A rental firm hires out packing cells to food packers for a season at a time. Its customers have wrapped packets arriving flat in two lines and need them stood on end in partitioned cartons, 48 to a carton. Hirers run two shifts, lean on everything and move the cell by fork truck. Between packing contracts the firm fits other tools and hires the arm out for handling work all round its base, so the arm must be far stronger than the packets need.

The cell stands in a dry hall inside the hirer's interlocked fence. The control cabinet is supplied separately. Worn belts must be changed on site with hand tools.

The maker is a general machine builder. It has no furnace for age-hardening light alloys, and special tooling must pay for itself within a year. It will build 100 cells a year.

| Need | Target or limit |
|---|---|
| Packet | 112 × 48 × 20 mm, 40 g, thin end seams |
| Carton | 436 × 276 × 298 mm, top flaps open |
| Rate | 100 packets a minute |
| Arm payload | 60 kg, centred 200 mm in front of the tool face |
| Reach | 1.8 m from the arm's axis, tool pointing down; a full turn |
| Tool face | ISO 9409-1-100-6-M8 |
| Floor space, without fence | 5.7 × 2.7 m |
| Mass | 1,200 kg in all; 800 kg for the heaviest lift |
| Fork tines | up to 150 × 65 mm |
| Heights | packets arrive at 740 mm, cartons leave at 650 mm; floor uneven by ±20 mm |
| Rough use | 1 kN of leaning weight on any conveyor frame |
| Supply | 400 V three-phase, 6 bar air |
| Works cost | 75,000 euros, without cabinet |

The designer's answer:

**What 100 a minute asks of each pick**

One packet at a time would leave 0.6 s for a full trip. Twelve at a time leave 7.2 s, and four picks fill a carton of 48. A trip over the carton's edge and back is about 2.3 m, so an average of 0.4 m/s is enough, with a second left for the jaws. Twenty-four heads would halve the trips. However, each head is 52 mm deep and the packets stand 30 mm apart, so the heads can only take every second packet. Two rows of six at 60 mm pitch it is.

**One arm, two kinds of work**

A gantry could pack, but to cover 1.8 m all round it would be 3.6 m square, wider than the floor allows. A six-axis arm fits. With the shoulder 350 mm out from the axis, an 850 mm link and a forearm of 820 by 145 mm, the wrist centre reaches 350 + 850 + 833 = 2,033 mm.

Infeed, collator and carton rollers in one line would take about 7 m. I put the rollers beside the collator, both in front of the arm. That makes 5.1 × 2.4 m.

**Turning flat packets upright**

The packets lie flat at 737 mm. The belts dip by 19° to the front of a wheel, where a packet slides between two fingers. The wheel then carries it up and round, and it arrives on top standing on end. Air gates release one packet in each lane together, while soft hold-backs press on the next.

A single train of fingers would have to stand still for every pick. I use two trains, each with its own belt in each lane and its own servo gearmotor, so one fills while the other is emptied. Each has 25 fingers a lane, hence 24 pockets in each of two lanes: one carton. That is 100 fingers a cell and 10,000 a year, to be injection moulded in TPU. The mould pays for itself within a year if it saves a ten-thousandth of its price on each finger; quotes must show that, and the same for the castings' patterns.

**Getting into the carton**

Suction has no flat face to hold, since each packet ends in a 2 mm seam at the top. Bought parallel grippers with rubber pads pinch it with 30 N against a packet weight of 0.4 N. They close by spring, so lost air drops nothing.

The gripper frame is 410 mm long and shifts 15 mm either way, so it reaches 220 mm from the carton's middle. The carton's inside half-length is 215 mm. Hangers therefore keep the frame above the fold line, and hooks on air cylinders spread the end flaps. Across the carton, the 196 mm cross arm shifts by 28 mm and stays 9 mm clear of the side flaps.

**Torque, from shoulder to tool**

Stretched out level, the payload hangs 2.05 m from the shoulder: 60 × 9.81 × 2.05 = 1.2 kN·m. With estimated masses of 85 kg for the link, 80 kg for the forearm and 35 kg for the wrist, A2 holds about 2.9 kN·m. A 27 N·m motor through 185:1 gives 5.0 kN·m before losses, and the reducer is rated at 3.7. A3 needs about 1.1 kN·m; 16 N·m through 145:1 gives 2.3, rated at 1.6.

At the wrist the payload asks 60 × 9.81 × 0.37 = 218 N·m of A4 or A5. Motors of 4.2 N·m through 81:1 and 80:1 give about 340 before losses; the axes are rated at 260 and 250. That leaves A5 32 N·m for the parts it carries itself, or 19 kg even at the tool face, which is more than they weigh. A6 turns a centred load and is rated at 150.

A1 lifts nothing. The A2 motor again, through 77:20 spur gears and a hollow 36:1 reducer, gives 3.7 kN·m before losses. The hollow middle lets the cables through.

Three equal wrist motors sit behind the elbow, where they help to balance the forearm. Toothed belts drive three shafts, one inside the other. Mitre gears and cheek belts take A5 and A6 round the corner, and the reducers come last, so that play upstream is divided by at least 80.

**Stopping past half a turn**

A full turn with overlap needs ±185°, which no fixed lug allows. A dog under the column meets a loose block, at 160° if that stands in its middle place, and pushes it another 27° before a buffer touches the base. The A2 drive at its 9.3 kN·m peak presses its buffer with 9,300 / 0.2 = 46 kN, or 24 MPa on its 50 mm section.

When the drive swings the arm at that peak, the moment alone loads the worst of six M20 anchors with 4 × 9,300 / (6 × 0.76) = 8.2 kN.

**Castings without ageing**

Base and column are ductile iron: they take the blows of the waist stop, and their weight sits low. Link arm, forearm, fork and swing body are A356. In iron the same walls would weigh 2.7 times as much, and A2 would have to lift them. Sand casting suits 100 a year; milling such hollow shapes from solid would waste both metal and the budget. It asks for draft, cores with open prints, and milled seats only where something mates.

A356 stays soft as cast. An M10 reducer screw of class 12.9 pulls with about 58 × 770 = 45 kN, which under an 18 mm washer makes 280 MPa, more than twice the casting's yield point. So one steel ring lies under all the heads that bear on a casting: 8 mm thick in the forearm housing, 6 mm in a groove of the swing body. The mean pressure falls to 45 MPa there. Here two of the twelve places have no screw, so ten M8 screws of 28 kN press on five sixths of the ring, with 98 MPa. That is above the roughly 83 MPa at which unaged A356 yields, so this ring must be made wider, or a lower tension worked out for its screws. M12 threads run 32 mm deep. Between the A4 reducer and the fork sits a steel flange.

**Frames for people who lean**

The conveyors are laser-cut S235 sheet and sawn tube, welded and powder coated. The rollers hang in 152 × 38 mm box channels. Past the last legs they overhang by 465 mm, where 1 kN gives 465 N·m and about 12 MPa; the longest span, 1.37 m, sees less. A 38 mm roller with a 1.5 mm wall sees about 125 MPa if the load sits on its belt groove, which is only 28 mm across.

Free-standing, the conveyors would tip. Infeed and collator stand on feet at most 0.27 m apart, so even with all 335 kg of conveyors and gripper there, 335 × 9.81 × 0.135 / 0.74 = 600 N at belt height would do it. Each of the 16 foot plates therefore reaches out to an M12 stud, bonded 110 mm deep into the floor. A hammer drill finds no room above the plates, so the holes are marked through them and drilled with the frames moved aside. At the infeed's tail, which overhangs its legs, 1 kN pulls one stud with at most 1,000 × 1.14 × 0.74 / 0.196 = 4.3 kN. That is about 1 MPa on the bond and 175 MPa in the foot plate. The nuts get only 10 N·m, so as not to bend the plates.

**Bought parts, cables and hoses**

Motors, reducers, bearings, mitre gears, belts, rollers, grippers and valves are bought. A1 and A2 share a motor type, as do A4 to A6. The harness rises through the waist in a braid, with the motor wires as loose cores, which bear twist better than jacketed cables. It is then laid into the hollow link arm through a slot, which a cover closes. The gripper's line is clamped on each wrist link, so each stretch follows one axis: a conduit for A4, a loop for A5, a coil for A6.

**Assembly and service**

The waist gearing goes into the column, and the column on to the base. Link arm, forearm and wrist follow outward. The motor belts are hung in through the open rear before the motor plate closes it, and are changed the same way. Cheek belts lie under screwed covers. Finger belts and infeed belts have pinned joints, and a round belt comes off with its two rollers.

**Check against the brief**

- Packet and carton: met, 4 rows of 12.
- Rate: to be tested.
- Payload: met for holding, on calculated torque with estimated link masses; continuous work at full speed and full stretch is to be tested.
- Reach and full turn: met, 2.03 m to the wrist centre and ±185°.
- Tool face: met, six M8 threads on a 100 mm circle, a 63 mm centring bore and an 8 mm pin hole.
- Floor space: met, 5.1 × 2.4 m.
- Mass: met on paper, 1,000 kg in all against 1,200 and about 665 kg for the arm against 800, both estimates to be weighed.
- Tines: met for the arm, pockets 168 × 79 mm inside; missed for the conveyors, which are lifted under their frames, where they could slide off the tines. Each frame needs its own pair of pockets. Still to be worked out are each frame's centre of mass and places on both sides of it, clear of the fingers' return run and of the hoses under the roller channels. Both lifts are to be tested.
- Heights: met, 737 and 655 mm. Uneven floor: met for the conveyors, with at least 30 mm of foot travel each way; met under the arm's base with packing. Each arm comes with six sets of slotted steel plates, 20, 10, 5, 2, 2 and 1 mm thick, which make up the 40 mm between a floor's highest and lowest places, and with studs of 300 instead of 260 mm for packed feet. Of these, 122 mm stand out of the floor; foot, packing, washer and nut take 42 + 40 + 3 + 18 = 103 mm.
- Leaning: met against tipping, on the calculated pull of 4.3 kN, as long as every leg is anchored to the floor. Strength: to be tested on the whole frames.
- Belts changed on site with hand tools: met by layout. A spliced infeed belt would need a portable press, so these belts have pinned joints too, which are to be tested on the 50 mm rollers.
- Two-shift life: to be tested.
- Supply: met, with the 230 V and 24 V circuits fed from the cabinet.
- Cost: not costed. The parts list must be priced against the 75,000 euros before release. Shared motors, sand castings, sheet and tube frames and bought grippers serve it.

Weak spots: at full speed the motors of A1 to A3 turn at about 3,000 rpm, where their continuous torque is below the standstill figure. Unaged aluminium may still settle under the reducer screws, as their rings press hardest right under the heads, and a slack joint could drop the arm. Where the screws hold in aluminium threads instead, as in the link arm, a ring can't help. The tension of both kinds must be tested after hard running. Heavy places in the column's foot ring and the forearm housing may hold shrink voids, so the first castings will be cut open there. The arm's base has no levelling feet and needs a flat patch of floor or that packing, with six bonded studs at each new site; the conveyors need 16 more. Studs left behind must be cut off flush, or people will trip over them.

**Not to be released yet**

The model that follows still lacks the conveyors' fork pockets. They, the swing body's screw ring, the costing and the test of the screws' tension hold up its release; before the first hire, the infeed belts' joints must be tested, and the arm's packing and 300 mm studs added to the parts list, which has neither yet.

design.py (build123d, millimetres) builds the pieces and their assembly, and ends with product, the parts list, where each made piece names the folder of its shop programs. Its other words: bodies: what moves as one, the first standing still; joins: how the copies of a body hold; joints: a tree, each at 0 in the pose drawn; stops: copies that meet at the end of a range; loops: pins that close a linkage; couples: gears, screws, belts and cables; followers: pushed along until they touch; order: each copy with the way it comes from, and how far; show: about six seconds of the product at work; stands: false if it is held, hung or bolted down; mounted: what a wall, door or bench holds; yearly: how many are made in a year; spec: the ratings, loads, sizes and flows of such a product; drives: what moves each axis; tools: tool points with their payload; harnesses: wires and cables with their ends, holds and runs, cut to length. Part 1 of 6:

FILE: design.py
"""Carton-packing cell: a six-axis 60 kg arm with a twelve-head gripper, a twin infeed, a finger collator and a roller conveyor."""

import math
from bisect import bisect
from collections import defaultdict, namedtuple
from contextlib import contextmanager
from functools import cache
from itertools import accumulate

from build123d import *


# ---------------------------------------------------------------- sizes of the arm

SHOULDER_X, SHOULDER_Z, LINK, ELBOW_OFFSET, FOREARM, HAND = 350, 815, 850, 145, 820, 170
FOREARM_DIP = 12
A3_DRAWN, A5_DRAWN = 90 + FOREARM_DIP, 90 - FOREARM_DIP
DRAFT = 0.03  # slope of cast walls
EDGE_BREAK = 0.3  # milled or brushed on the open cut edges of pieces too long to tumble, and on the ends of the frames' tubes

# Bought reducers, measured from the output face: flange, body, bolt circles of case and output, input sleeve
Reducer = namedtuple("Reducer", "ratio length flange_d flange_from flange_to body_d pcd count m out_d out_pcd out_count out_m sleeve_d bore")
WAIST_GEAR = Reducer(36, 125, 400, 60, 125, 350, 376, 12, 12, 280, 230, 12, 16, 116, 80)
SHOULDER_GEAR = Reducer(185, 125, 295, 70, 100, 250, 274, 16, 10, 210, 176, 24, 12, 44, 24)
ELBOW_GEAR = Reducer(145, 104, 238, 30, 58, 196, 218, 12, 10, 166, 136, 18, 12, 44, 24)
ROLL_GEAR = Reducer(81, 65, 159, 20, 35, 135, 147, 16, 6, 114, 60, 8, 10, 40, 30)
WRIST_GEAR = Reducer(80, 60, 150, 38, 53, 122, 136, 8, 6, 114, 96, 12, 8, 42, 14)
HAND_GEAR = Reducer(80, 52, 124, 10, 22, 100, 112, 8, 5, 88, 77, 12, 5, 24, 12)
SEAT_PLAY, MILLED_PLAY, BOND_GAP, LEAD_IN = 0.04, 0.1, 0.03, 0.5  # of a spigot in a bored seat, in a circle-milled one, and for retaining compound

# Bought servo motors: flange, length, spigot, bolt circle, screw and its hole, shaft, key
Motor = namedtuple("Motor", "square length flange spigot pcd m hole shaft_d shaft key")
MAIN_MOTOR = Motor(156, 300, 14, 130, 165, 10, 11, 24, 50, 8)
ELBOW_MOTOR = Motor(142, 250, 14, 130, 165, 10, 11, 24, 50, 8)
WRIST_MOTOR = Motor(100, 200, 10, 80, 100, 6, 9, 19, 40, 6)

# End stops of solid polyurethane, each sized for its drive's peak torque at up to about 23 MPa; those of A1 take the swinging arm's 1.6 kJ in half their height; lubricant plugs
Buffer = namedtuple("Buffer", "d height m stud")
WAIST_BUFFER, MAIN_BUFFER, ELBOW_BUFFER, WRIST_BUFFER = Buffer(60, 80, 12, 20), Buffer(50, 30, 10, 18), Buffer(40, 25, 8, 16), Buffer(30, 15, 8, 10)
PLUG_D, PLUG_L = 14, 10  # DIN 906, M14 x 1.5
# Each axis has two reamed holes, which a gauge pin joins when the link arm is upright and forearm and hand point straight ahead
GAUGE_D, GAUGE_DEPTH = 6, 8

# Base frame
BASE_R, BASE_TOP, BASE_WALL, BASE_SEAT = 286, 507, 12, 360
BASE_PLATE = 25  # under the waist reducer
ANCHOR_PCD, ANCHORS, LUG_R, LUG_TOP, PAD_H = 760, 6, 42, 42, 4
ANCHOR_L = 82  # of each 260 mm stud only this end is drawn; the rest is bonded into the floor
BASE_GATE = 416.5  # y of the flat where the gate is dressed off
TRUNK_ANGLE, TRUNK_FACE, TRUNK_W, TRUNK_TOP = 125, 330, 250, 270  # connector box at the back
PANEL_T, PANEL_Z = 3.04, 145
TROUGH = BASE_SEAT - 4
# Trailing stop of A1: a dog under the column drags a block on a ring round the base's trough, until one of the block's buffers meets a cast lug, past half a turn.
# The block fills the height between trough and column, so that it can neither tip nor lift out of the dog's way
STOP_RING_BORE, STOP_RING_D, STOP_RING_T, STOP_RING_PLAY, STOP_LEDGE = 312, 384, 4.76, 0.6, TROUGH + 2
KEEPER_D, KEEPER_H, KEEPER_SEAT, KEEPER_ANGLES = 10, 9, TROUGH - 1.6, (-96, 0, 96)  # spacers under the washers that hold the ring down; they leave it 0.6 of end play
STOP_BLOCK_FROM, STOP_BLOCK_T, STOP_BLOCK_H, STOP_MITRE, STOP_SWING = 203, 44.45, 139.7, 20, 27
WAIST_BUFFER_R, WAIST_BUFFER_Z, WAIST_LUG_ARC, WAIST_LUG_TOP = 225, 389, 14, 424
DOG_W, DOG_FROM, DOG_TO, DOG_Z = 56, 206, 248, 464

# Rotating column; rows are z, x from, x to, y from, y to, fullness
RIM_R, RIM_Z, RIM_T = 333, 514, 16
DECK_T, COLUMN_FOOT = 24, 505
DECK_TOP = BASE_SEAT + WAIST_GEAR.length + DECK_T
TOWER = [(525, -250, 250, -250, 250, 2), (610, -240, 280, -226, 226, 2), (710, -195, 330, -178, 190, 2.1), (810, -75, 390, -108, 140, 2.3), (900, 70, 420, -58, 112, 2.6), (965, 215, 420, -40, 100, 3)]
TOWER_ROOM = [(550, -232, 240, -229, 232, 2), (610, -225, 264, -211, 211, 2), (710, -177, 312, -162, 175, 2.1), (810, -52, 330, -92, 126, 2.3), (900, 98, 330, -42, 98, 2.6)]
COLUMN_MOUTH = 340  # core opening over the deck
BARREL_R, BARREL_NEAR, BARREL_FAR, COLLAR_R, COLLAR_Y = 190, -50, 125, 166, -125
WELL_R, WELL_FLOOR = 151, -10
SHOULDER_OUT = -160  # y of the shoulder reducer's output face
SPUR_MODULE, PINION_TEETH, WHEEL_TEETH, SPUR_W, WAIST_MOTOR_ANGLE = 2.5, 20, 77, 22, 120
SPUR_SHIFT = 0.3  # profile shift, outward on the pinion and inward on the wheel: it leaves a full rim over the keyway
SPUR_CENTRES = SPUR_MODULE * (PINION_TEETH + WHEEL_TEETH) / 2
POCKET_Y, POCKET_Z, POCKET_FROM, POCKET_TO, POCKET_W, POCKET_H, POCKET_WALL, POCKET_BAR = 230, 686, -248, 5, 177.8, 88.9, 4.76, 15.88
POCKET_BOLTS = [(x, POCKET_Z + dz) for x in (32, 72) for dz in (-35, 10)]

# Link arm; levels are y, radius at the shoulder, radius at the elbow
LINK_PARTING, LINK_INNER, LINK_HUB, LINK_WALL, HEAD_R = -180, -165, -136, 15, 163
LINK_LEVELS = [(LINK_INNER, 158, 124), (LINK_PARTING, 168, 134), (-222, 166, 132), (-350, 120, 74)]
LINK_HEEL = 20  # the lower end's arc lies this far above the shoulder
LINK_CROWN = [(-214, -160), (-338, 145), (-338, 665), (-236, 1020)]  # (y, z) along the outer face
LINK_FIXING = (47, 655)  # tapped hole in the outer face, for a user's cable holder
LINK_BOSS = 45  # depth of the bolt bosses behind the reducers' outputs
LINK_RIB, LINK_RIB_H = (180, 210), 50  # inside, from side wall to side wall, it backs the shoulder stop
ELBOW_OUT = -150  # y of the elbow reducer's output face

# Forearm housing; rows are x, z from, z to, y from, y to, fullness
ARM_REAR, ARM_NOSE, ARM_COLLAR, ARM_MOTOR_FACE, ARM_SEAT_WALL = -180, 342, -132, 128, 24
ARM = [(ARM_REAR, -100, 202, -128, 128, 4.5), (-100, -135, 212, -124, 124, 4), (0, -160, 214, -112, 112, 3.4), (120, -126, 217, -106, 106, 3), (230, -30, 223, -97, 97, 2.5), (310, 46, 229, -89, 89, 2.1), (ARM_NOSE, 57, 231, -87, 87, 2)]
ARM_ROOM = [(ARM_REAR + 21, -95, 192, -114, 114, 4.5), (-100, -121, 199, -111, 111, 4), (0, -146, 201, -99, 99, 3.4), (120, -109, 204, -93, 93, 3), (230, -11, 210, -84, 84, 2.5), (315, 65, 216, -75, 75, 2.1)]
MOTOR_PLATE_T, ELBOW_PLATE_T, HEAVY_WASHER_T = 12.7, 16, 3

# Wrist; rows as for the forearm, from the wrist centre
FORK_REAR, FORK_FRONT, CHEEK, GAP_NEAR, GAP_FAR = -425, -145, 70, -49, 45
FORK = [(FORK_REAR - 3, -87, 86, -86, 86, 2), (-400, -86, 83, -84, 84, 2.1), (-368, -82, 76, -67, 67, 3), (-300, -71, 66, -66, 66, 4.5), (FORK_FRONT, -65, 65, -66, 66, 5)]
NEAR_CHEEK = [(-304, 0, 60), (0, 0, 62)]
FAR_CHEEK = [(-304, 0, 60), (-150, -359, -300), (0, 0, 84), (-150, 359, -300)]
NEAR_COVER_H, FAR_COVER_H, COVER_WALL, COVER_GATE = 42, 68, 5, -362
NEAR_COVER_BOLTS = [(-354, 0), (-120, -51), (-120, 51), (51, 11)]  # the last lies between two holes of the cheek
FAR_COVER_BOLTS = [(-354, 0), (-215, -49), (-215, 49), (-78, -57), (-78, 57)]
HUB_R, HUB_NEAR, HUB_FAR, NOSE_R, NOSE_END_R, NOSE_END = 74, -46, 42, 76, 69, 154
PITCH_OUT = 32  # y of the A5 reducer's output face
ROLL_FLANGE_D, ROLL_FLANGE_T, FORK_PILOT, FORK_PCD = 156, 18, 100, 136  # steel flange between the A4 reducer and the fork
FLANGE_D, FLANGE_T, FLANGE_PCD, FLANGE_BORE = 125, 14, 100, 63  # ISO 9409-1-100-6-M8

# Wrist drive: HTD 5M belts on 30-tooth pulleys, mitre gears of module 2
BELT_PITCH, BELT_W, PULLEY_TEETH, PULLEY_L, PULLEY_HUB = 5, 15, 30, 28, 8
PULLEY_R, BELT_BACK, TENSIONER_D, ECCENTRIC = PULLEY_TEETH * BELT_PITCH / math.tau, 1.2, 25, 6
UPPER_CENTRES, UPPER_ANGLE, LOWER_CENTRES, LOWER_ANGLE, PITCH_CENTRES, TURN_CENTRES = 75, 120, 175, 170, 300, 205
Mitre = namedtuple("Mitre", "teeth back hub")  # back: the mounting distance, from the cone's apex
MITRE_MODULE, MITRE_FACE, TURN_MITRE, PITCH_MITRE = 2, 8, Mitre(20, 33, 32), Mitre(25, 40, 38)  # A5's pair is larger, to leave a full rim over the keyway of its 20 mm bore
MITRE_GEARS = {"Mitre gear 12": TURN_MITRE, "Mitre gear 20": PITCH_MITRE, "A5 mitre gear 12": PITCH_MITRE}
Cartridge = namedtuple("Cartridge", "d flange pcd lift skirt")  # each is wider than its gear; lift: how much further out its bearings lie; skirt: how far it reaches over the gear's hub
CARTRIDGE, PITCH_CARTRIDGE, TRUNNION = Cartridge(45, 66, 56, 0, 0), Cartridge(55, 76, 66, PITCH_MITRE.back - TURN_MITRE.back, 0), Cartridge(45, 66, 56, 0, 9)
CARTRIDGES, CARTRIDGE_T = {"Bearing cartridge": CARTRIDGE, "A5 cartridge": PITCH_CARTRIDGE, "Trunnion cartridge": TRUNNION}, 5
TRUNNION_SEAL, SEAL_OVERSIZE = (45, 68, 8), 0.2
CENTRE_CAP, ACCESS_CAP = (28, 7), (14, 3)  # rubber-cased end caps: in the A2 reducer's output, and in the cheek's holes for the A5 output screws
ScrewRing = namedtuple("ScrewRing", "bore d thickness")
ELBOW_RING, PITCH_RING = ScrewRing(198, 238, 8), ScrewRing(81, 111, 6)  # each lies under all the reducer screws whose heads bear on one aluminium casting
KEY, KEY_L = 4, 12  # in the tubes too, whose walls take no deeper seat: their hubs are ordered with this keyway

# Connector panel, resolver board and cable holders
POWER_V, SOCKET_V, SOCKET_U = -30, -78, {"Data socket": 60, "Tool socket": -60, "Air inlet": 0}
BOARD_L, BOARD_W, BOARD_T, BOARD_V, BOARD_GAP = 170, 80, 1.6, 52, 12
GLAND_L, GLAND_FLANGE, GLAND_BOLT, GLAND_HOLE = 30, 6, 34, 44
LINK_GLANDS, ARM_GLAND, COLUMN_GLAND = [(35, 290), (-50, 400)], (178, -112), (-15, 0, 966)
Angle = namedtuple("Angle", "reach foot bolts")
ANGLE_T, ANGLE_R, ANGLE_W, ANGLE_LEG = 4.76, 6, 88, 50
EARTH_BAR_L, EARTH_BAR_W, EARTH_BAR_T, EARTH_BAR_UP, EARTH_BAR_BOLTS, EARTH_WAYS, EARTH_PITCH = 86, 12, 10, 100, (-36, 36), 9, 6.5
POWER_DEPTH, POWER_EARTH, PANEL_EARTH = 8, -48, (84, -45)
BASE_ANGLE = Angle(BASE_SEAT - BASE_PLATE - 2 - PANEL_Z - POWER_V - ANGLE_T - ANGLE_R, ANGLE_W / 2, [(32, -24), (32, 24)])
COLUMN_ANGLE = Angle(BARREL_FAR - ANGLE_R, 243, [(20, -225), (42, -205)])
# The gripper's air and valve line is held on each link of the wrist, so that each stretch follows one axis: a conduit A4, a loop A5, a coil round the neck A6
HoseClamp = namedtuple("HoseClamp", "piece d off height")  # off: from its screw to its bore
CONDUIT_CLAMP, LINE_CLAMP, COVER_CLAMP_X = HoseClamp("Hose clamp", 18, 16, 25), HoseClamp("Small hose clamp", 12, 13, 18), -90
HOSE_ARM_Y, HOSE_ARM_FROM, HOSE_ARM_RUN, HOSE_ARM_FOOT, HOSE_ARM_R, HOSE_ARM_T, HOSE_ARM_W, HOSE_ARM_BOLTS = 73.5, 95, 90, 21, 3, 3.04, 25, (102, 118)
HOSE_ARM_END = Vector(HOSE_ARM_FROM + HOSE_ARM_RUN + HOSE_ARM_R + HOSE_ARM_T, 91, 0)
COIL_R, COIL_TURNS, COIL_PITCH, COIL_START, COIL_DIP = 62, 2.75, 14, 30, 20  # the last two aim its clamps

# ---------------------------------------------------------------- sizes of the gripper; heights run down from the tool flange

NECK_D, NECK_FLANGE, NECK_T, NECK_L, NECK_PCD = 64, 120, 12, 76, 46
BRIDGE_L, BRIDGE_W, BRIDGE_T = 228, 96, 12.7
PILLAR_X, PILLAR_T, PILLAR_W, PILLAR_H = (-88, 0, 88), 15.875, 63.5, 80
RAIL_L, RAIL_W, RAIL_T, TIER_GAP, FRAME_W, FRAME_T = 410, 44, 6.35, 26, 172, 9.53
CROSS_ARM_L = 196  # it goes into the carton, 9 mm clear of the upright side flaps at each of the four places
ROW_X, HEAD_PITCH, HEADS, HANGER, HANGER_L = 56, 60, 6, 25.4, 68
HEAD_H, JAW_L, JAW_W, JAW_STROKE, TEE_X, TEE_Z, TEE_HALF = 34, 44, 15, 8, 24, -12, 12
HEAD_BOLTS, PAD_T, PAD_L, PAD_SQUEEZE = [(-6.5, -6.5), (6.5, 6.5)], 3, 14, 0.1
PACKET_L, PACKET_W, PACKET_T, SEAM_L, SEAM_T = 112, 48, 20, 10, 2

# ---------------------------------------------------------------- sizes of the conveyors

LINE_X, LANE, LINE_HALF, SIDE_T = 1799, 56, 114, 3.04
LEG_W, LEG_D, LEG_WALL, LEG_FOOT, FOOT_PLATE_T, FOOT_D = 38.1, 50.8, 2, 108, 9.53, 92
FLOOR_STUD_OUT, FLOOR_STUD_L = 56, 150  # each foot plate reaches past its foot to a stud; of its 260 mm only this end is drawn

# Infeed; rollers are y, z, radius
TAIL, KNEE, SNUB, HEAD = (-3293, 678, 57), (-1770, 710, 25), (-1790, 640, 25), (-1368, 555, 40)
FLAT_BELT_W, FLAT_BELT_T, DRUM_L = 56, 2, 202
INFEED_SIDE = [(-3293, 676, 66), (-1790, 510, -100), (-1296, 462, 5), (-1300, 580, 5), (-1770, 712, 30)]
INFEED_LEGS, INFEED_LEG_TOP, RUNG_Z, GUSSET_T, GUSSET_BOLTS = (-3178, -1842), 604, 376, 4.76, (532, 570)
GUIDE_POSTS, POST_H, STANDOFF_L, GUIDE_T, GUIDE_H = [(-3167, 655), (-1870, 655), (-1650, 618), (-1388, 528)], 130, 29, 6.35, 16
POST_T, POST_W, POST_BOLTS, POST_STUD = 11.112, 22.225, (23, 46), 95
TALL_POST_H, CROSS_BAR_UP, CROSS_BAR_T, CROSS_BAR_H = 158, 142, 15.875, 31.75  # the two middle pairs of posts carry cross bars
BAR_GROOVE_W, BAR_GROOVE_DEEP, BAR_GROOVE_FOOT = 16.3, 2, 121  # a cross bar's ends drop into grooves in the posts, which keep it from turning
DIVIDER_W, DIVIDER_T, DIVIDER_NOSE_W, DIVIDER_END = 50.8, 9.53, 61, 468  # the lanes narrow to 51 before the collator's pockets
DRUM_AXLE, DRUM_FLATS, DRUM_WAY = 17, 13.5, -45  # flats take the drum motor's torque
TIE_FROM, TIE_Z, TIE_W, TIE_BOLTS = -1322, 502, 36, (-1178, -1143)  # plates that tie the infeed to the collator
STOPPER_W, STOPPER_L, STOPPER_T, STOPPER_STROKE, STOPPER_CAP, EYE_BOLTS = 28, 48, 18, 25, 14, (-10, 10)  # cylinders of the packet gates and the carton stop
HOLD_BACK_STROKE, HOLD_BACK_OFF, HOLD_BACK_PAD, HOLD_BACK_PAD_T, HOLD_BACK_OUT = 10, 45, 30, 6, 6  # each presses the second packet of a queue on to its belt
PACKET_PITCH, FIRST_PACKET = 269, -3236

# Collator
WHEEL_Y, WHEEL_Z, WHEEL_SPAN, COLLATOR_R = -1103, 578, 1670, 130
# Each lane has two AT10 belts side by side, one for each train of fingers, and each train has its own gearmotor
FINGER_BELT_PITCH, COLLATOR_TEETH, FINGER_BELT_W, BELT_OFF = 10, 78, 20, 12.5
FINGER_BELT_BACK, FINGER_BELT_LAND, FINGER_BELT_TIP = 1.1, 0.9, 3.4  # from the pitch line
WHEEL_R, WHEEL_W, WHEEL_HUB, WHEEL_HUB_END, WHEEL_SCREW = COLLATOR_TEETH * FINGER_BELT_PITCH / math.tau, 24, 50, 37, 29.5
FINGER_W, FINGER_H, FINGER_T, FINGER_PITCH = 46, 88, 5, HEAD_PITCH / 2  # the heads take every second packet
FINGER_FOOT, SOLE_TOP, SOLE_L, SOLE_DRAFT = 1, 4, 24, 0.02  # the packets stand on the fingers' soles, clear of the other train's belt
TRAIN_Y, TRAIN_FINGERS, TRAIN_ANGLE = -536, 25, 118  # one train stands for the pick while the other fills
DECK_SIDE_W, DECK_MIDDLE_W, DECK_STRIP_T, DECK_TAIL = 31.75, 57.15, 3, 60
# On the return run both edges of each sole ride on rails, between which the finger's neck passes
FINGER_NECK_W, FINGER_NECK_TOP, RETURN_GAP, RETURN_DROP, RETURN_W, RETURN_T, RETURN_L, RETURN_NOSE = 32, 12.5, 36, 0.7, 25.4, 5, 1416, 60
BULKHEADS, BULKHEAD_FOOT, RAIL_HANGER_T, RAIL_HANGER_W, COLLATOR_LEG_W = (-600, 0, 600), 100, 12.7, 25.4, 25.4
POCKET_GUIDE_R, POCKET_GUIDE_OFF, PORTAL_HANGER = 180, 27, 15.875
PORTAL_Y, PORTAL_TOP, COLLATOR_LEG_Y = -1026, 868, 472
PORTAL_BOLTS, COLLATOR_LEG_BOLTS = (817, 847), (379, 416)
CRUSH_SLEEVE_D = 8  # through the portal legs, round the beam's screws
HUB_D, HUB_PCD, HUB_T = 88, 72, 20
TAIL_TAKE_UP, HUB_TAKE_UP = 10, 5  # each way, in slots, to tension the belts

# Roller conveyor and carton station
ROLLER_X, ROLLER_HALF, CHANNEL_W, CHANNEL_H, CHANNEL_WALL = 1250, 267, 38.1, 152.4, 3.2
CHANNEL_FROM, CHANNEL_TO, ROLLER_TOP = -1165, 1745, 655
ROLLER_D, ROLLER_PITCH, FIRST_ROLLER, ROLLERS, GROOVES, BAND_D = 38, 90, -1095, 32, (-135, -110), 5
ZONES = [(0, 8, 9), (9, 12, 20), (20, 20, 32)]  # first, motor-driven and end roller of each zone
ROLLER_LEGS, ROLLER_RUNG_Z = (-1045, -295, -94, 1280), 250
CARTON_GUIDES = {-1: (1104, (-1055, -330, 30, 930, 1650)), 1: (1386, (-1040, -240, 120, 930, 1650))}  # x, and y of the clamps
CARTON_GUIDE_Z, CARTON_GUIDE_H, CARTON_GUIDE_L, GUIDE_ROD_D = 738, 31.75, 2880, 12.7
FLAP_POSTS, FLAP_POST_X, FLAP_POST, FLAP_POST_TOP = {1: -352, -1: 275}, 1522, 44.45, 1068
FLAP_ROD_Z, FLAP_ROD_D, FLAP_ROD_OFF, FLAP_ROD_FROM, FLAP_X, FLAP_LEVER, PIVOT_Z = 976, 15.875, 42, 1095, (1140, 1350), 50, 682  # the cartons pass under the rods
BOX_L, BOX_W, BOX_H, BOX_BOLT = 90, 60, 40, 40  # terminal boxes
STATION_Y = sum(FLAP_POSTS.values()) / 2
CARTON_X, CARTON_W, CARTON_L, CARTON_H, CARTON_FLARE, FULL_CARTON_Y = 1245, 276, 436, 298, 22, 1385
PARTITION_H = 60  # its card partitions keep 48 packets upright, in four rows: four picks fill a carton


# ---------------------------------------------------------------- features

X, Y, Z = Vector(1, 0, 0), Vector(0, 1, 0), Vector(0, 0, 1)
CUT, KEEP = Mode.SUBTRACT, Mode.INTERSECT
ABOUT_X = Plane((0, 0, 0), x_dir=Z, z_dir=X)
ABOUT_Y = Plane((0, 0, 0), x_dir=X, z_dir=Y)
PITCH = {3: 0.5, 4: 0.7, 5: 0.8, 6: 1, 8: 1.25, 10: 1.5, 12: 1.75, PLUG_D: 1.5, 16: 2, 20: 2.5}
CLEAR = {3: 3.4, 4: 4.5, 5: 5.5, 6: 6.6, 8: 9, 10: 11, 12: 13.5, 16: 17.5, 20: 22}
Drilling = namedtuple("Drilling", "at way d depth kind")


def polar(r, angle, centre=(0, 0)):
    return centre[0] + r * math.cos(math.radians(angle)), centre[1] + r * math.sin(math.radians(angle))


def frame(at, way, across=None):
    """A plane at a point with its normal along way; its x lies along the product's X, or along Z if the normal does."""
    return Plane(Vector(at), x_dir=across or (Z if abs(way.X) > 0.999 else X - way * way.X), z_dir=way)


def circle_of(plane, pcd, count, start=0):
    return [plane.from_local_coords(polar(pcd / 2, start + 360 * k / count)) for k in range(count)]


def holes(points, way, d, depth, kind="through"):
    """kind: through, blind, flat (counterbore or spot face), ream, dowel (reamed, blind), tap (blind) or tap through."""
    return [Drilling(Vector(p), way, d, depth, kind) for p in points]


def radial(plane, r, angle):
    """A plane on the circle of that radius, facing outward."""
    at = plane.from_local_coords(polar(r, angle))
    return frame(at, (at - plane.origin).normalized())


def sunk(faces, d, depth, kind="through"):
    """A hole at the origin of each face."""
    return [Drilling(f.origin, -f.z_dir, d, depth, kind) for f in faces]


def tap_drill(hole):
    """Diameter and depth of the core hole under a thread."""
    return round(hole.d - PITCH[hole.d] + 0.01, 1), hole.depth + 3 * PITCH[hole.d]


def spun(profile, plane=Plane.XY):
    """The solid of a (radius, height) profile about the plane's normal."""
    return plane.location * Solid.revolve(Face(Wire.make_polygon([(r, 0, h) for r, h in profile])), 360, Axis.Z)


def broken(profile, edge):
    """The profile with a chamfer on each square outside corner."""
    points = [Vector(p) for p in profile]
    sense = sum(a.cross(b).Z for a, b in zip(points, points[1:] + points[:1]))
    out = []
    for a, b, c in zip(points[-1:] + points, points, points[1:] + points[:1]):
        into, away = (b - a).normalized(), (c - b).normalized()
        size = min(edge, (b - a).length / 3, (c - b).length / 3)
        square = b.X > 0 and size > 0.15 and abs(into.dot(away)) < 0.1 and into.cross(away).Z * sense > 0
        out += [b - into * size, b + away * size] if square else [b]
    return [(p.X, p.Y) for p in out]


def turned(profile, plane=Plane.XY, mode=Mode.ADD, edge=0.0):
    """Revolves a (radius, height) profile about the plane's normal."""
    with BuildSketch(Plane(plane.origin, x_dir=plane.x_dir, z_dir=-plane.y_dir)) as half:
        Polygon(*broken(profile, edge), align=None)
    revolve(half.sketch, Axis(plane.origin, plane.z_dir), mode=mode)


def stepped(start, *steps, bore=0):
    """The profile of a shaft or stepped bore: from start, (diameter, to) in turn; bore is a diameter, or steps of its own."""
    def run(rows):
        return [p for (d, to), since in zip(rows, [start, *(to for _, to in rows)]) for p in ((d / 2, since), (d / 2, to))]
    return run(steps) + run(bore if isinstance(bore, list) else [(bore, steps[-1][1])])[::-1]


def bore(seats):
    """Cuts the stepped bores of a table, each with a lead-in: its mouth's plane, then (diameter, depth) in turn."""
    for plane, *steps in seats:
        r = steps[0][0] / 2
        turned([(0, 0.01), (r + LEAD_IN + 0.01, 0.01), (r, -LEAD_IN), *stepped(0, *((d, -to) for d, to in steps))[1:-1]], plane, CUT)


def drill(rows):
    """Cuts the drilled, reamed and tapped holes of a table."""
    for kind in dict.fromkeys(h.kind for h in rows):
        cutters = []
        for h in (h for h in rows if h.kind == kind):
            r, end = h.d / 2, h.depth
            if kind in ("tap", "dowel"):
                core, deep = tap_drill(h) if kind == "tap" else (h.d - 0.2, end + 0.5)
                foot = [(r, end), (core / 2, end), (core / 2, deep), (0, deep + 0.3 * core)]
            else:
                foot = [(r, end), (0, end + 0.6 * r * (kind == "blind"))]
            cutters.append(spun([(0, -0.01), (r, -0.01), *foot], frame(h.at, h.way)))
        add(cutters, mode=CUT)


def block(x0, x1, y0, y1, z0, z1, mode=Mode.ADD):
    with Locations(((x0 + x1) / 2, (y0 + y1) / 2, (z0 + z1) / 2)):
        Box(abs(x1 - x0), abs(y1 - y0), abs(z1 - z0), mode=mode)


def outline(circles, grow=0.0):
    """The face within a band laid anticlockwise round (u, v, radius) circles; a negative radius is a hollow curve."""
    rings = [(Vector(u, v), r + grow) for u, v, r in circles]
    normals = []
    for (a, ra), (b, rb) in zip(rings, rings[1:] + rings[:1]):
        normals.append(math.atan2((b - a).Y, (b - a).X) - math.acos((ra - rb) / (b - a).length))
    edges = []
    for k, (centre, r) in enumerate(rings):
        sweep = (normals[k] - normals[k - 1]) % math.tau - math.tau * (r < 0)
        ways = [Vector(math.cos(t), math.sin(t)) for t in (normals[k - 1], normals[k - 1] + sweep / 2, normals[k])]
        following, r_next = rings[(k + 1) % len(rings)]
        edges += [Edge.make_three_point_arc(*(centre + w * r for w in ways)), Edge.make_line(centre + ways[2] * r, following + ways[2] * r_next)]
    return Face(Wire(edges))


def corners(u0, u1, v0, v1, r):
    return [(u0 + r, v0 + r, r), (u1 - r, v0 + r, r), (u1 - r, v1 - r, r), (u0 + r, v1 - r, r)]


def drafted(circles, levels, plane=None):
    """A loft through one outline at (level, grown by) steps: a side outline (x, z) at levels of y, or on the given plane."""
    return Solid.make_loft([(plane.offset(s) if plane else Plane.XZ.offset(-s)) * outline(circles, grow).outer_wire() for s, grow in levels], ruled=True)


def plate(circles, thickness, cut_outs=(), plane=Plane.XY, mode=Mode.ADD):
    """Extrudes an outline with round (u, v, diameter) cut-outs."""
    with BuildSketch(plane) as flat:
        add(outline(circles))
        for d in {c[2] for c in cut_outs}:
            with Locations([c[:2] for c in cut_outs if c[2] == d]):
                Circle(d / 2, mode=CUT)
    extrude(flat.sketch, thickness, dir=plane.z_dir, mode=mode)


def break_edges(builder, axis=Axis.Z, windows=0):
    """Chamfers the two end faces along the axis: their outlines, and so many of their longest cut-outs."""
    ends = builder.faces().filter_by(axis).sort_by(axis)
    rims = [wire for face in (ends[0], ends[-1]) for wire in face.wires().sort_by(SortBy.LENGTH)[-1 - windows:]]
    chamfer([edge for wire in rims for edge in wire.edges()], EDGE_BREAK)


def rounded_section(s, u0, u1, v0, v1, n):
    """A rounded section at s, widest at v = 0, from where both halves lean in by the draft. n: 2 an ellipse, 6 nearly square."""
    u, half, edges = (u0 + u1) / 2, (u1 - u0) / 2, []
    for high in (v1, v0):
        lean = DRAFT * abs(high)
        turns = [k * math.pi / 400 for k in range(401)]
        rise = [math.sin(t) ** (2 / n) if 0 < k < 400 else 0 for k, t in enumerate(turns)]
        fine = [(u + (half - lean * r) * math.copysign(abs(math.cos(t)) ** (2 / n), math.cos(t)), high * r) for t, r in zip(turns, rise)]
        run = [0, *accumulate(map(math.dist, fine, fine[1:]))]
        spots = [(bisect(run, at := run[-1] * k / 12) - 1, at) for k in range(1, 12)]
        between = [[a + (b - a) * (at - run[i]) / (run[i + 1] - run[i]) for a, b in zip(fine[i], fine[i + 1])] for i, at in spots]
        ways = [Vector(0, -lean, way * high).normalized() * (run[-1] / 12) for way in (1, -1)]
        edges.append(Edge.make_spline([Vector(s, *p) for p in (fine[0], *between, fine[-1])], ways, parameters=list(range(13)), scale=False))
    return Wire(edges)


def end_break(row, inward):
    """What the chamfer takes off a loft's end section."""
    s, u0, u1, v0, v1, n = row
    cones = [Solid.make_loft([rounded_section(s + inward * deep, u0 - grow, u1 + grow, v0 - grow, v1 + grow, n) for deep in (-1, 1) for grow in [deep + more]], ruled=True) for more in (5, -EDGE_BREAK)]
    return cones[0] - cones[1]


def sculpted(rows, plane, count=12):
    """A smooth loft through rows of sections, taken at even steps on curves that never overshoot the rows."""
    rates = [[(q - p) / (b[0] - a[0]) for p, q in zip(a, b)] for a, b in zip(rows, rows[1:])]
    slopes = [rates[0], *([2 * p * q / (p + q) if p * q > 0 else 0 for p, q in zip(a, b)] for a, b in zip(rates, rates[1:])), rates[-1]]
    wires = []
    for i in range(count):
        s = rows[0][0] + (rows[-1][0] - rows[0][0]) * i / (count - 1)
        k = min(bisect([r[0] for r in rows], s), len(rows) - 1) - 1
        h = rows[k + 1][0] - rows[k][0]
        t = (s - rows[k][0]) / h
        wires.append(plane * rounded_section(*((1 - t) ** 2 * ((1 + 2 * t) * a + t * h * p) + t * t * ((3 - 2 * t) * b + (t - 1) * h * q) for a, b, p, q in zip(rows[k], rows[k + 1], slopes[k], slopes[k + 1]))))
    return Solid.make_loft(wires)


# ---------------------------------------------------------------- castings of the arm

UPRIGHT = Plane((0, 0, 0), x_dir=Z, z_dir=Y)
LENGTHWISE = Plane((0, 0, 0), x_dir=X, z_dir=-Y)
TRUNK = Plane.YZ.rotated((0, 0, TRUNK_ANGLE))
PANEL = Plane(TRUNK.from_local_coords((0, PANEL_Z, TRUNK_FACE)), TRUNK.x_dir, TRUNK.z_dir)
PANEL_BOLTS = {half: [(u, half * v) for u in (-108, 108) for v in (12, 100)] for half in (-1, 1)}  # sockets below, board cover above
WAIST_MOTOR_AT = Plane((*polar(SPUR_CENTRES, WAIST_MOTOR_ANGLE), DECK_TOP), x_dir=(*polar(1, WAIST_MOTOR_ANGLE), 0))


def level(z):
    return Plane.XY.offset(z)


def shoulder(y, way=Y):
    return frame((SHOULDER_X, y, SHOULDER_Z), way)


def across(x, y, z=0, way=Y):
    return frame((x, y, z), way)


def roll(x, way=X, z=ELBOW_OFFSET):
    return frame((x, 0, z), way)


ANCHOR_SPOTS = circle_of(level(LUG_TOP), ANCHOR_PCD, ANCHORS, 35)
BASE_BOLTS = circle_of(level(BASE_SEAT - BASE_PLATE), WAIST_GEAR.out_pcd, WAIST_GEAR.out_count, 15)
ANGLE_FOOT = Plane((-ANGLE_R, 0, ANGLE_T + ANGLE_R), x_dir=Z, z_dir=-X)
BASE_ANGLE_AT = Plane(TRUNK.from_local_coords((0, PANEL_Z + POWER_V + BASE_ANGLE.reach, 145)), x_dir=-Z, z_dir=TRUNK.z_dir)
COLUMN_ANGLE_AT = Plane(Vector(COLUMN_GLAND) + Y * COLUMN_ANGLE.reach, x_dir=-Y, z_dir=-Z)
BASE_CLAMP_BOLTS, COLUMN_CLAMP_BOLTS = ([at.from_local_coords(ANGLE_FOOT.from_local_coords((*p, face))) for p in bracket.bolts] for at, bracket, face in ((BASE_ANGLE_AT, BASE_ANGLE, ANGLE_T), (COLUMN_ANGLE_AT, COLUMN_ANGLE, 0)))
DRAINS = circle_of(level(TROUGH), 440, 5)  # they drain the trough, and hold the casting on the mill
TUBE_D, TUBE_FLANGE, TUBE_SEAT, O_RING = 75, 88, 10, 3
WAIST_LUG = STOP_MITRE + STOP_SWING + math.degrees(math.atan2(WAIST_BUFFER.height - DOG_W / 2, WAIST_BUFFER_R - 0.4 * WAIST_BUFFER.d))  # from the back to each lug's face
KEEPERS = [Vector(*polar((STOP_RING_D + KEEPER_D) / 2 + 1, angle), KEEPER_SEAT) for angle in KEEPER_ANGLES]
WAIST_GAUGE_ANGLE = 75
WAIST_GAUGE = polar(266, WAIST_GAUGE_ANGLE)
BASE_EARTH = TRUNK.from_local_coords((75, BASE_SEAT - BASE_PLATE - 2, 195))  # earth stud under the roof
WAIST_DRAIN = (26, 90)  # height and angle of the plug in the reducer's case


def buffer_holes(faces, buffer):
    return sunk(faces, buffer.m, buffer.stud + 3, "tap")


BASE_SEATS = [
    (level(BASE_SEAT + 4), (WAIST_GEAR.out_d + MILLED_PLAY, 4), (TUBE_FLANGE, 4 + TUBE_SEAT), (70, BASE_PLATE + 6)),
]
BASE_HOLES = [
    *holes(ANCHOR_SPOTS, -Z, CLEAR[20], LUG_TOP),
    *holes([p - Z * 2 for p in BASE_BOLTS], Z, 28, 2, "flat"),
    *holes(BASE_BOLTS, Z, CLEAR[16], BASE_PLATE),
    *holes(DRAINS, -Z, 8, BASE_PLATE),
    *holes(BASE_CLAMP_BOLTS, Z, 8, 14, "tap"),
    *holes([PANEL.from_local_coords(p) for bolts in PANEL_BOLTS.values() for p in bolts], -PANEL.z_dir, 6, 12, "tap"),
    *holes([BASE_EARTH], Z, 6, 16, "tap"),
    *holes([p + Z * 4 for p in KEEPERS], -Z, 18, 4, "flat"),
    *holes(KEEPERS, -Z, 6, 12, "tap"),
    *sunk([radial(level(BASE_SEAT + WAIST_DRAIN[0]), 279, WAIST_DRAIN[1])], 25, 19),  # way to the drain plug
    *holes([(*WAIST_GAUGE, BASE_TOP)], -Z, GAUGE_D, GAUGE_DEPTH, "dowel"),
]


@cache
def base_skin():
    with BuildPart() as skin:
        top_r = BASE_R - 0.02 * BASE_TOP
        turned([(0, PAD_H), (BASE_R + 9, PAD_H), (BASE_R + 8, 26), (BASE_R - 1, 40), (top_r, BASE_TOP - 3), (top_r - 3, BASE_TOP), (top_r - 10, BASE_TOP),
                (top_r - 14, BASE_SEAT + 8), (top_r - 21, TROUGH), (STOP_RING_D / 2 + 2, TROUGH), (STOP_RING_D / 2, STOP_LEDGE),
                (STOP_RING_BORE / 2, STOP_LEDGE), (STOP_RING_BORE / 2, BASE_SEAT + 4), (0, BASE_SEAT + 4)])
        add(drafted(corners(253, 272, -16, 16, 6), [(TROUGH - 1, 0), (BASE_TOP, -0.02 * (BASE_TOP - TROUGH))], Plane.XY.rotated((0, 0, WAIST_GAUGE_ANGLE))))  # gauge boss
        for start in (WAIST_LUG, -WAIST_LUG - WAIST_LUG_ARC):  # stop lugs
            add(drafted(lug(start - 90, start - 90 + WAIST_LUG_ARC, STOP_BLOCK_FROM + 4, top_r - 4, r=4), [(z, 0.02 * (WAIST_BUFFER_Z - z)) for z in (TROUGH - 1, WAIST_LUG_TOP)], Plane.XY))
        for spot in ANCHOR_SPOTS:  # feet, each on a machined pad
            add(drafted([(spot.X * 0.6, spot.Y * 0.6, 75), (spot.X, spot.Y, LUG_R)], [(PAD_H, 0), (LUG_TOP - 4, -1.5), (LUG_TOP, -5)], Plane.XY))
            turned([(0, 0), (33, 0), (35, PAD_H), (0, PAD_H)], frame((spot.X, spot.Y, 0), Z))
        add(drafted(corners(150, TRUNK_FACE + 14, -TRUNK_W / 2 - 5, TRUNK_W / 2 + 5, 13), [(PAD_H, 0), (TRUNK_TOP - 5, -5), (TRUNK_TOP, -10)], Plane.XY.rotated((0, 0, TRUNK_ANGLE))))
        plate(corners(-136, 136, -PANEL_Z, PANEL_Z, 1), 30, plane=PANEL, mode=CUT)  # face for the connector panel
    return skin.part


def base_room(past=20):
    with BuildPart() as room:
        roof = BASE_SEAT - BASE_PLATE - 2
        inner = BASE_R - BASE_WALL
        turned([(0, -past), (inner, -past), (inner, 30), (inner - 6, roof - 12), (inner - 18, roof), (0, roof)])
        plate(corners(-96, 96, PANEL_Z - 100, PANEL_Z + 100, 20), TRUNK_FACE + past, plane=TRUNK)
    return room.part


def make_base_frame():
    with BuildPart() as base:
        add(base_skin())
        add(base_room(), mode=CUT)
        block(-100, 100, BASE_GATE, BASE_GATE + 10, 0, LUG_TOP, CUT)
        bore(BASE_SEATS)
        drill(BASE_HOLES)
    return base.part


def stop_face(angle, radius, y, centre=(0, 0), sense=1):
    """The drafted face of a stop lug on a joint about Y: angle from upright toward the front, facing forward round the joint, or back if sense is -1."""
    x, z = polar(radius, 90 - angle, centre)
    u, w = polar(sense, -angle)
    return frame((x, y, z), Vector(u, -DRAFT, w).normalized())


def lug_levels(start, buffer_y, end):
    """A stop lug has its nominal outline at the buffer, and a chamfered end."""
    return [(y, DRAFT * (y - buffer_y) - less) for y, less in ((start, 0), (end + 2, 0), (end, 2))]


def lug(angle0, angle1, r0, r1, centre=(0, 0), r=10):
    """The outline of a lug between two angles and two radii."""
    return [(*polar(at, 90 - angle - way * math.degrees(math.asin(r / at)), centre), r) for angle, way, at in ((angle1, -1, r0), (angle1, -1, r1 - r), (angle0, 1, r1 - r), (angle0, 1, r0))]


SHOULDER = (SHOULDER_X, SHOULDER_Z)
SHOULDER_SEAT = SHOULDER_OUT + SHOULDER_GEAR.flange_to
STOP_R, COLUMN_STOP_Y, FRONT_STOP, REAR_STOP = 200, -97, 150, -62
COLUMN_STOPS = [stop_face(FRONT_STOP, STOP_R, COLUMN_STOP_Y, SHOULDER, -1), stop_face(REAR_STOP, STOP_R, COLUMN_STOP_Y, SHOULDER)]
SHOULDER_PLUGS = [frame(shoulder(WELL_FLOOR - 3).from_local_coords(polar(110, angle)), Y) for angle in (90, 305)]  # drain and filler
SHOULDER_GAUGE = (-100, -86)  # y and angle
WAIST_BOLTS = circle_of(level(DECK_TOP), WAIST_GEAR.pcd, WAIST_GEAR.count, WAIST_MOTOR_ANGLE)  # the first lies under the motor, and ends in the deck
COLUMN_CASE_BOLTS = circle_of(shoulder(WELL_FLOOR - 5), SHOULDER_GEAR.pcd, SHOULDER_GEAR.count)
FILLER = (-10, -104)  # the waist gearing's grease plug, from the motor's axis
COLUMN_SEATS = [
    (frame((0, 0, COLUMN_FOOT), -Z), (WAIST_GEAR.flange_d + 2 * MILLED_PLAY, DECK_TOP - COLUMN_FOOT)),
    (shoulder(COLLAR_Y, -Y), (SHOULDER_GEAR.flange_d + 5, SHOULDER_SEAT - COLLAR_Y), (SHOULDER_GEAR.body_d + MILLED_PLAY, WELL_FLOOR - 24.5 - COLLAR_Y)),
    (shoulder(WELL_FLOOR), (MAIN_MOTOR.spigot + MILLED_PLAY, 22)),
]
COLUMN_HOLES = [
    *holes(WAIST_BOLTS[1:], Z, 12, 24, "tap"),
    *holes(COLUMN_CLAMP_BOLTS, -Y, 8, 14, "tap"),
    *holes([p + Y * 2 for p in COLUMN_CASE_BOLTS], -Y, 18, 2, "flat"),
    *holes(circle_of(shoulder(SHOULDER_SEAT), SHOULDER_GEAR.pcd, SHOULDER_GEAR.count), Y, CLEAR[10], WELL_FLOOR - SHOULDER_SEAT - 4),
    *holes(circle_of(shoulder(WELL_FLOOR), MAIN_MOTOR.pcd, 4, 45), -Y, 10, 20, "tap through"),
    *(h for side in (-1, 1) for h in holes([(x, side * POCKET_Y, z) for x, z in POCKET_BOLTS], Y * -side, 12, 18, "tap")),
    *buffer_holes(COLUMN_STOPS, MAIN_BUFFER),
    *sunk(SHOULDER_PLUGS, PLUG_D, 17, "tap through"),
    *holes([(*WAIST_GAUGE, RIM_Z + 24)], -Z, GAUGE_D, 28, "ream"),
    *sunk([radial(shoulder(SHOULDER_GAUGE[0]), COLLAR_R + 1, SHOULDER_GAUGE[1])], GAUGE_D, GAUGE_DEPTH, "dowel"),
]


@cache
def column_skin():
    with BuildPart() as skin:
        add(sculpted(TOWER, UPRIGHT))
        turned([(0, COLLAR_Y + 3), (174, COLLAR_Y + 3), (184, -260), (0, -260)], shoulder(0), CUT)  # relief behind the link arm
        add(drafted([(150, 570, 45), (280, 570, 45), (*SHOULDER, BARREL_R), (*polar(160, 135, SHOULDER), 62), (100, 760, 45)], [(BARREL_NEAR, -7), (BARREL_NEAR + 6, -1.5), (0, 0), (BARREL_FAR - 10, -3.5), (BARREL_FAR, -13)]))
        turned([(0, -20), (COLLAR_R + 3, -20), (COLLAR_R, COLLAR_Y + 3), (COLLAR_R - 3, COLLAR_Y), (0, COLLAR_Y)], shoulder(0))
        for ear in (lug(FRONT_STOP, 168, 150, 234, SHOULDER), lug(186, 208, 150, 268, SHOULDER), lug(-80, REAR_STOP, 150, 234, SHOULDER)):  # stop lugs
            add(drafted(ear, lug_levels(0, COLUMN_STOP_Y, COLLAR_Y + 1.5)))
        add(drafted(lug(158, 192, 150, 205, SHOULDER), [(0, 2), (COLLAR_Y + 6, -1)]))
        add(drafted(corners(8, 100, POCKET_Z - 72, POCKET_Z + 32, 12), [(-POCKET_Y, 0), (0, 6), (POCKET_Y, 0)]))  # pads for the fork pockets
        turned([(0, COLUMN_FOOT), (216, COLUMN_FOOT), (222, RIM_Z - 6), (RIM_R - 3, RIM_Z + 4), (RIM_R, RIM_Z + 7), (RIM_R, RIM_Z + RIM_T - 3), (RIM_R - 3, RIM_Z + RIM_T), (200, RIM_Z + RIM_T + 12), (0, RIM_Z + RIM_T + 12)])
        add(drafted(corners(DOG_FROM, DOG_TO, DOG_Z, RIM_Z + 8, 4), [(-DOG_W / 2, -0.5), (0, 0), (DOG_W / 2, -0.5)]))
        rim = [(224, RIM_Z - 6, -1), (RIM_R - 9, RIM_Z + 3.4, -1), (RIM_R - 9, RIM_Z + RIM_T + 0.6, 1), (200, RIM_Z + RIM_T + 12, 1)]
        for side in (-1, 1):  # low ridges give the rim draft next to the parting
            add(Solid.make_loft([Wire.make_polygon([(side * x, y, z + up * (1.2 - 0.018 * abs(y))) for x, z, up in rim]) for y in (-56, 0, 56)], ruled=True))
        turned([(0, WELL_FLOOR), (98, WELL_FLOOR), (101, WELL_FLOOR - 3), (WELL_R - 4, WELL_FLOOR - 3), (WELL_R, WELL_FLOOR + 1), (WELL_R + 7, 220), (0, 220)], shoulder(0), CUT)  # motor well
        turned([(0, WELL_FLOOR - 20), (117, WELL_FLOOR - 20), (120, WELL_FLOOR - 24), (123, COLLAR_Y - 1), (0, COLLAR_Y - 1)], shoulder(0), CUT)
    return skin.part


def column_room(below=COLUMN_FOOT - 1, above=1000):
    with BuildPart() as room:
        add(sculpted(TOWER_ROOM, UPRIGHT))
        add(drafted([(150, 576, 29), (277, 576, 29), (*SHOULDER, BARREL_R - 15)], [(BARREL_NEAR + 16, 0), (BARREL_FAR - 16, -3)]))
        turned(stepped(-250, (2 * BARREL_R - 20, 250)), shoulder(0), CUT)
        turned(stepped(below, (COLUMN_MOUTH, 575)))
        half = MAIN_MOTOR.square / 2 + 5
        plate(corners(-half, half, -half, half, 24), above - DECK_TOP + 1, plane=WAIST_MOTOR_AT.offset(-1))  # window for the waist motor
        plate(corners(0, 2 * half, -half, half, 24), above - DECK_TOP - 90, plane=WAIST_MOTOR_AT.offset(90))
        plate(corners(-SPUR_CENTRES - 40, 0, -40, 40, 38), above - 600, plane=WAIST_MOTOR_AT.offset(600 - DECK_TOP))  # way out for the harness
        plate([(FILLER[0], 0, 22), (*FILLER, 22)], above - 570, plane=WAIST_MOTOR_AT.offset(570 - DECK_TOP))  # way to the grease plug
    return room.part


def make_column():
    with BuildPart() as column:
        add(column_skin())
        add(column_room(), mode=CUT)
        bore(COLUMN_SEATS)
        drill(COLUMN_HOLES)
    return column.part


HARNESS_WAY = [Vector(x, LINK_INNER - 2, z) for x, z in LINK_GLANDS]  # the harness is laid into a slot, and turns inside the link
HARNESS_WAY_AT = frame((HARNESS_WAY[0] + HARNESS_WAY[1]) / 2, Y, HARNESS_WAY[1] - HARNESS_WAY[0])
LINK_CLAMPS = [frame(p, Y, HARNESS_WAY_AT.y_dir) for p in HARNESS_WAY]
LINK_CLAMP_BOLTS = [p for seat in LINK_CLAMPS for p in circle_of(seat, 2 * GLAND_BOLT, 2)]
HARNESS_FACE_R, HARNESS_COVER_T, HARNESS_COVER_BOLTS = 44, 3.04, [(0, -34), (0, 34)]


def harness_way(r):
    return [(side * math.dist(*LINK_GLANDS) / 2, 0, r) for side in (-1, 1)]


ELBOW_GAUGE = (-150, -15)  # y and angle

LINK_SEATS = [
    (across(0, LINK_HUB), (SHOULDER_GEAR.body_d + 8, LINK_HUB - SHOULDER_OUT - 4), (SHOULDER_GEAR.out_d + MILLED_PLAY, LINK_HUB - SHOULDER_OUT)),
    (across(0, LINK_HUB, LINK), (ELBOW_GEAR.body_d + 8, LINK_HUB - ELBOW_OUT - 4), (ELBOW_GEAR.out_d + MILLED_PLAY, LINK_HUB - ELBOW_OUT)),
]


def output_bolts(gear, plane):
    return circle_of(plane, gear.out_pcd, gear.out_count, 180 / gear.out_count)


LINK_HOLES = [
    *holes(output_bolts(SHOULDER_GEAR, across(0, SHOULDER_OUT)) + output_bolts(ELBOW_GEAR, across(0, ELBOW_OUT, LINK)), -Y, 12, 32, "tap"),
    *holes(LINK_CLAMP_BOLTS + [HARNESS_WAY_AT.from_local_coords(p) for p in HARNESS_COVER_BOLTS], -Y, 6, LINK_WALL - 2, "tap through"),
    *holes([(LINK_FIXING[0], LINK_CROWN[1][0], LINK_FIXING[1])], Y, 8, LINK_WALL, "tap through"),
    *sunk([radial(across(0, SHOULDER_GAUGE[0]), 227, SHOULDER_GAUGE[1])], GAUGE_D, 55, "ream"),
    *sunk([radial(across(0, ELBOW_GAUGE[0], LINK), HEAD_R, ELBOW_GAUGE[1])], GAUGE_D, GAUGE_DEPTH, "dowel"),
]


def link_body(levels, head, inset):
    with BuildPart() as body:
        add(Solid.make_loft([Plane.XZ.offset(-y) * outline([(0, LINK_HEEL, low), (0, LINK, high)]).outer_wire() for y, low, high in levels], ruled=True))
        turned(head, frame((0, 0, LINK), Y, -Z))
        with BuildSketch(Plane.YZ):
            Polygon(*((y + inset, z) for y, z in LINK_CROWN), (-400, LINK_CROWN[-1][1]), (-400, LINK_CROWN[0][1]), align=None)
        extrude(amount=200, both=True, mode=CUT)
    return body.part


@cache
def link_skin():
    with BuildPart() as skin:
        add(link_body(LINK_LEVELS, [(0, LINK_HUB), (HEAD_R - 5, LINK_HUB), (HEAD_R - 1, LINK_HUB - 4), (HEAD_R, LINK_PARTING), (HEAD_R - 4, -349), (0, -349)], 0))
        turned([(0, LINK_HUB), (141, LINK_HUB), (145, LINK_HUB - 4), (146.5, LINK_PARTING), (0, LINK_PARTING)], ABOUT_Y)
        add(drafted(lug(-6, 14, 186, 226), [(LINK_INNER - 5, 14), (LINK_INNER + 25, 2), (-78, 0), (-74, -4)]))  # shoulder stop, on a flared foot
        add(drafted(lug(170, 198, 168, 228, (0, LINK)), [(LINK_INNER - 5, 1), (LINK_HUB + 3, 0)]))  # elbow stop
    return skin.part


def link_room(past=LINK_HUB + 1):
    with BuildPart() as room:
        levels = [(y - LINK_WALL * (k < 2), low - LINK_WALL, high - LINK_WALL) for k, (y, low, high) in enumerate(LINK_LEVELS)]
        add(link_body(levels, [(0, LINK_INNER), (HEAD_R - 28, LINK_INNER), (HEAD_R - 16, LINK_INNER - 12), (HEAD_R - 20, -349), (0, -349)], LINK_WALL))
        add(drafted(corners(-200, 200, *LINK_RIB, 10), [(LINK_INNER - LINK_WALL - up, grow) for up, grow in ((-1, 7), (6, 0), (LINK_RIB_H - 3, -4), (LINK_RIB_H, -7))]), mode=CUT)
        for z, gear, face in ((0, SHOULDER_GEAR, SHOULDER_OUT), (LINK, ELBOW_GEAR, ELBOW_OUT)):  # bolt bosses round the core holes
            turned([(0, face), (gear.out_d / 2 + 12, face), (gear.out_pcd / 2 + 14, face - LINK_BOSS), (0, face - LINK_BOSS)], across(0, 0, z), CUT)
            turned([(0, past), (gear.out_pcd / 2 - 16 - DRAFT * (past - face), past), (gear.out_pcd / 2 - 16, face), (gear.out_pcd / 2 - 14, face - LINK_BOSS - 2), (0, face - LINK_BOSS - 2)], across(0, 0, z))
    return room.part


def make_link_arm():
    with BuildPart() as link:
        add(link_skin())
        add(link_room(), mode=CUT)
        bore(LINK_SEATS)
        plate(harness_way(HARNESS_FACE_R), 3, plane=HARNESS_WAY_AT, mode=CUT)
        plate(harness_way(GLAND_HOLE / 2), LINK_WALL, plane=HARNESS_WAY_AT.offset(-LINK_WALL), mode=CUT)
        drill(LINK_HOLES)
    return link.part


ELBOW_SEAT = ELBOW_OUT + ELBOW_GEAR.flange_to
ELBOW_PLATE_D, ELBOW_PLATE_PCD, ELBOW_OPENING = 284, 268, 252
ARM_STOP_Y, ARM_LUG = -142, (58, 92)
ARM_STOPS = [stop_face(angle, STOP_R, ARM_STOP_Y, sense=sense) for angle, sense in zip(ARM_LUG, (-1, 1))]
ELBOW_PLUGS = [(44, 15), (44, 135)]  # height and angle of filler and drain in the reducer's flange, reached through the collar
HATCH, HATCH_D = frame((-126, 0, 203), Z), 62  # over the three motor belts
ARM_CASE_BOLTS = circle_of(across(0, ELBOW_SEAT + ARM_SEAT_WALL), ELBOW_GEAR.pcd, ELBOW_GEAR.count)
WRIST_MOTOR_SPOTS = [roll(0).from_local_coords(polar(c, a)) for c, a in ((UPPER_CENTRES, -UPPER_ANGLE), (UPPER_CENTRES, UPPER_ANGLE), (LOWER_CENTRES, LOWER_ANGLE))]
ARM_MOUTH = [(p.Y, p.Z, 36) for p in (WRIST_MOTOR_SPOTS[2], WRIST_MOTOR_SPOTS[0], Vector(0, 0, ELBOW_OFFSET + 4), WRIST_MOTOR_SPOTS[1])]
MOTOR_PLATE_BOLTS = [(side * y, z) for side in (-1, 1) for y, z in ((98, -50), (112, 40), (70, 172))]
MOTOR_PLATE_DOWELS = [(side * 108, 10) for side in (-1, 1)]  # they line its bearing seat up with the wrist shafts
HANGER_X, HANGER_T = -88, 16  # bearing lug of the A4 shaft
ARM_SEATS = [
    (across(0, ARM_COLLAR, way=-Y), (ELBOW_GEAR.flange_d + 5, ELBOW_SEAT - ARM_COLLAR), (ELBOW_GEAR.body_d + MILLED_PLAY, ELBOW_SEAT - ARM_COLLAR + ARM_SEAT_WALL + 3)),
    (across(0, ARM_MOTOR_FACE), (ELBOW_OPENING + MILLED_PLAY, 6)),
    (across(0, ELBOW_SEAT + ARM_SEAT_WALL + 2), (ELBOW_RING.d + 2, 2)),
    (roll(ARM_NOSE), (ROLL_GEAR.body_d + MILLED_PLAY, ROLL_GEAR.length - ROLL_GEAR.flange_to + 1)),
    (roll(HANGER_X, -X), (47 + BOND_GAP, 10), (41, HANGER_T + 1)),
    (HATCH.offset(10), (HATCH_D + 8, 10), (HATCH_D, 24)),
]
ARM_HOLES = [
    *holes(circle_of(across(0, ELBOW_SEAT), ELBOW_GEAR.pcd, ELBOW_GEAR.count), Y, CLEAR[10], ARM_SEAT_WALL + 1),
    *holes(circle_of(across(0, ARM_MOTOR_FACE), ELBOW_PLATE_PCD, 6), -Y, 8, 16, "tap"),
    *holes(circle_of(roll(ARM_NOSE), ROLL_GEAR.pcd, ROLL_GEAR.count), -X, 6, 18, "tap"),
    *holes([(ARM_REAR, y, z) for y, z in MOTOR_PLATE_BOLTS], X, 6, 12, "tap"),
    *holes([(ARM_REAR, y, z) for y, z in MOTOR_PLATE_DOWELS], X, 6, 10, "dowel"),
    *buffer_holes(ARM_STOPS, ELBOW_BUFFER),
    *sunk([radial(across(0, ELBOW_OUT + up), 172, angle) for up, angle in ELBOW_PLUGS], 18, 52),
    *sunk([radial(across(0, ELBOW_GAUGE[0]), 224, ELBOW_GAUGE[1])], GAUGE_D, 59, "ream"),
]


@cache
def forearm_skin():
    with BuildPart() as skin:
        add(sculpted(ARM, LENGTHWISE, 16))
        turned([(0, ARM_COLLAR), (150, ARM_COLLAR), (154, ARM_COLLAR + 4), (155, -104), (169, -100), (172, 0), (168, 30), (146, 60), (144, ARM_MOTOR_FACE), (0, ARM_MOTOR_FACE)], frame((0, 0, 0), Y, Z))
        add(drafted(lug(*ARM_LUG, 182, 230), lug_levels(-27, ARM_STOP_Y, -162)))  # stop lug
        add(drafted([(40, -145, 38), (185, -88, 24), (320, 62, 16)], [(-24, -7), (-16, -1), (0, 0), (16, -1), (24, -7)]))  # keel rib
        add(drafted([(-120, 170, 20), (130, 170, 20), (120, 212, 20), (20, 208, 28)], [(-62, -12), (-50, -2), (0, 0), (50, -2), (62, -12)]))  # pad for a supplementary load
        add(drafted(corners(205, 255, 180, 236, 8), [(-26, -1), (0, 0), (26, -1)]))  # lifting boss
    return skin.part


def forearm_room(past=1):
    with BuildPart() as room:
        add(sculpted(ARM_ROOM, LENGTHWISE, 16))
        turned([(0, -140), (148, -140), (130, ELBOW_SEAT + ARM_SEAT_WALL + 2), (0, ELBOW_SEAT + ARM_SEAT_WALL + 2)], ABOUT_Y, CUT)
        turned([(0, 100), (141, 100), (146, ARM_MOTOR_FACE), (0, ARM_MOTOR_FACE)], frame((0, 0, 0), Y, -Z), CUT)
        plate([(0, ELBOW_OFFSET, 34), (0, 250, 50)], HANGER_T, plane=Plane.YZ.offset(HANGER_X), mode=CUT)
        plate(ARM_MOUTH, 40 + past, plane=Plane.YZ.offset(ARM_REAR - past))
        turned(stepped(300, (ROLL_GEAR.body_d - 12, ARM_NOSE + past)), roll(0))
        turned(stepped(ELBOW_SEAT - 3, (ELBOW_GEAR.body_d - 6, 0), (ELBOW_OPENING - 5, ARM_MOTOR_FACE + 1)), ABOUT_Y)
    return room.part
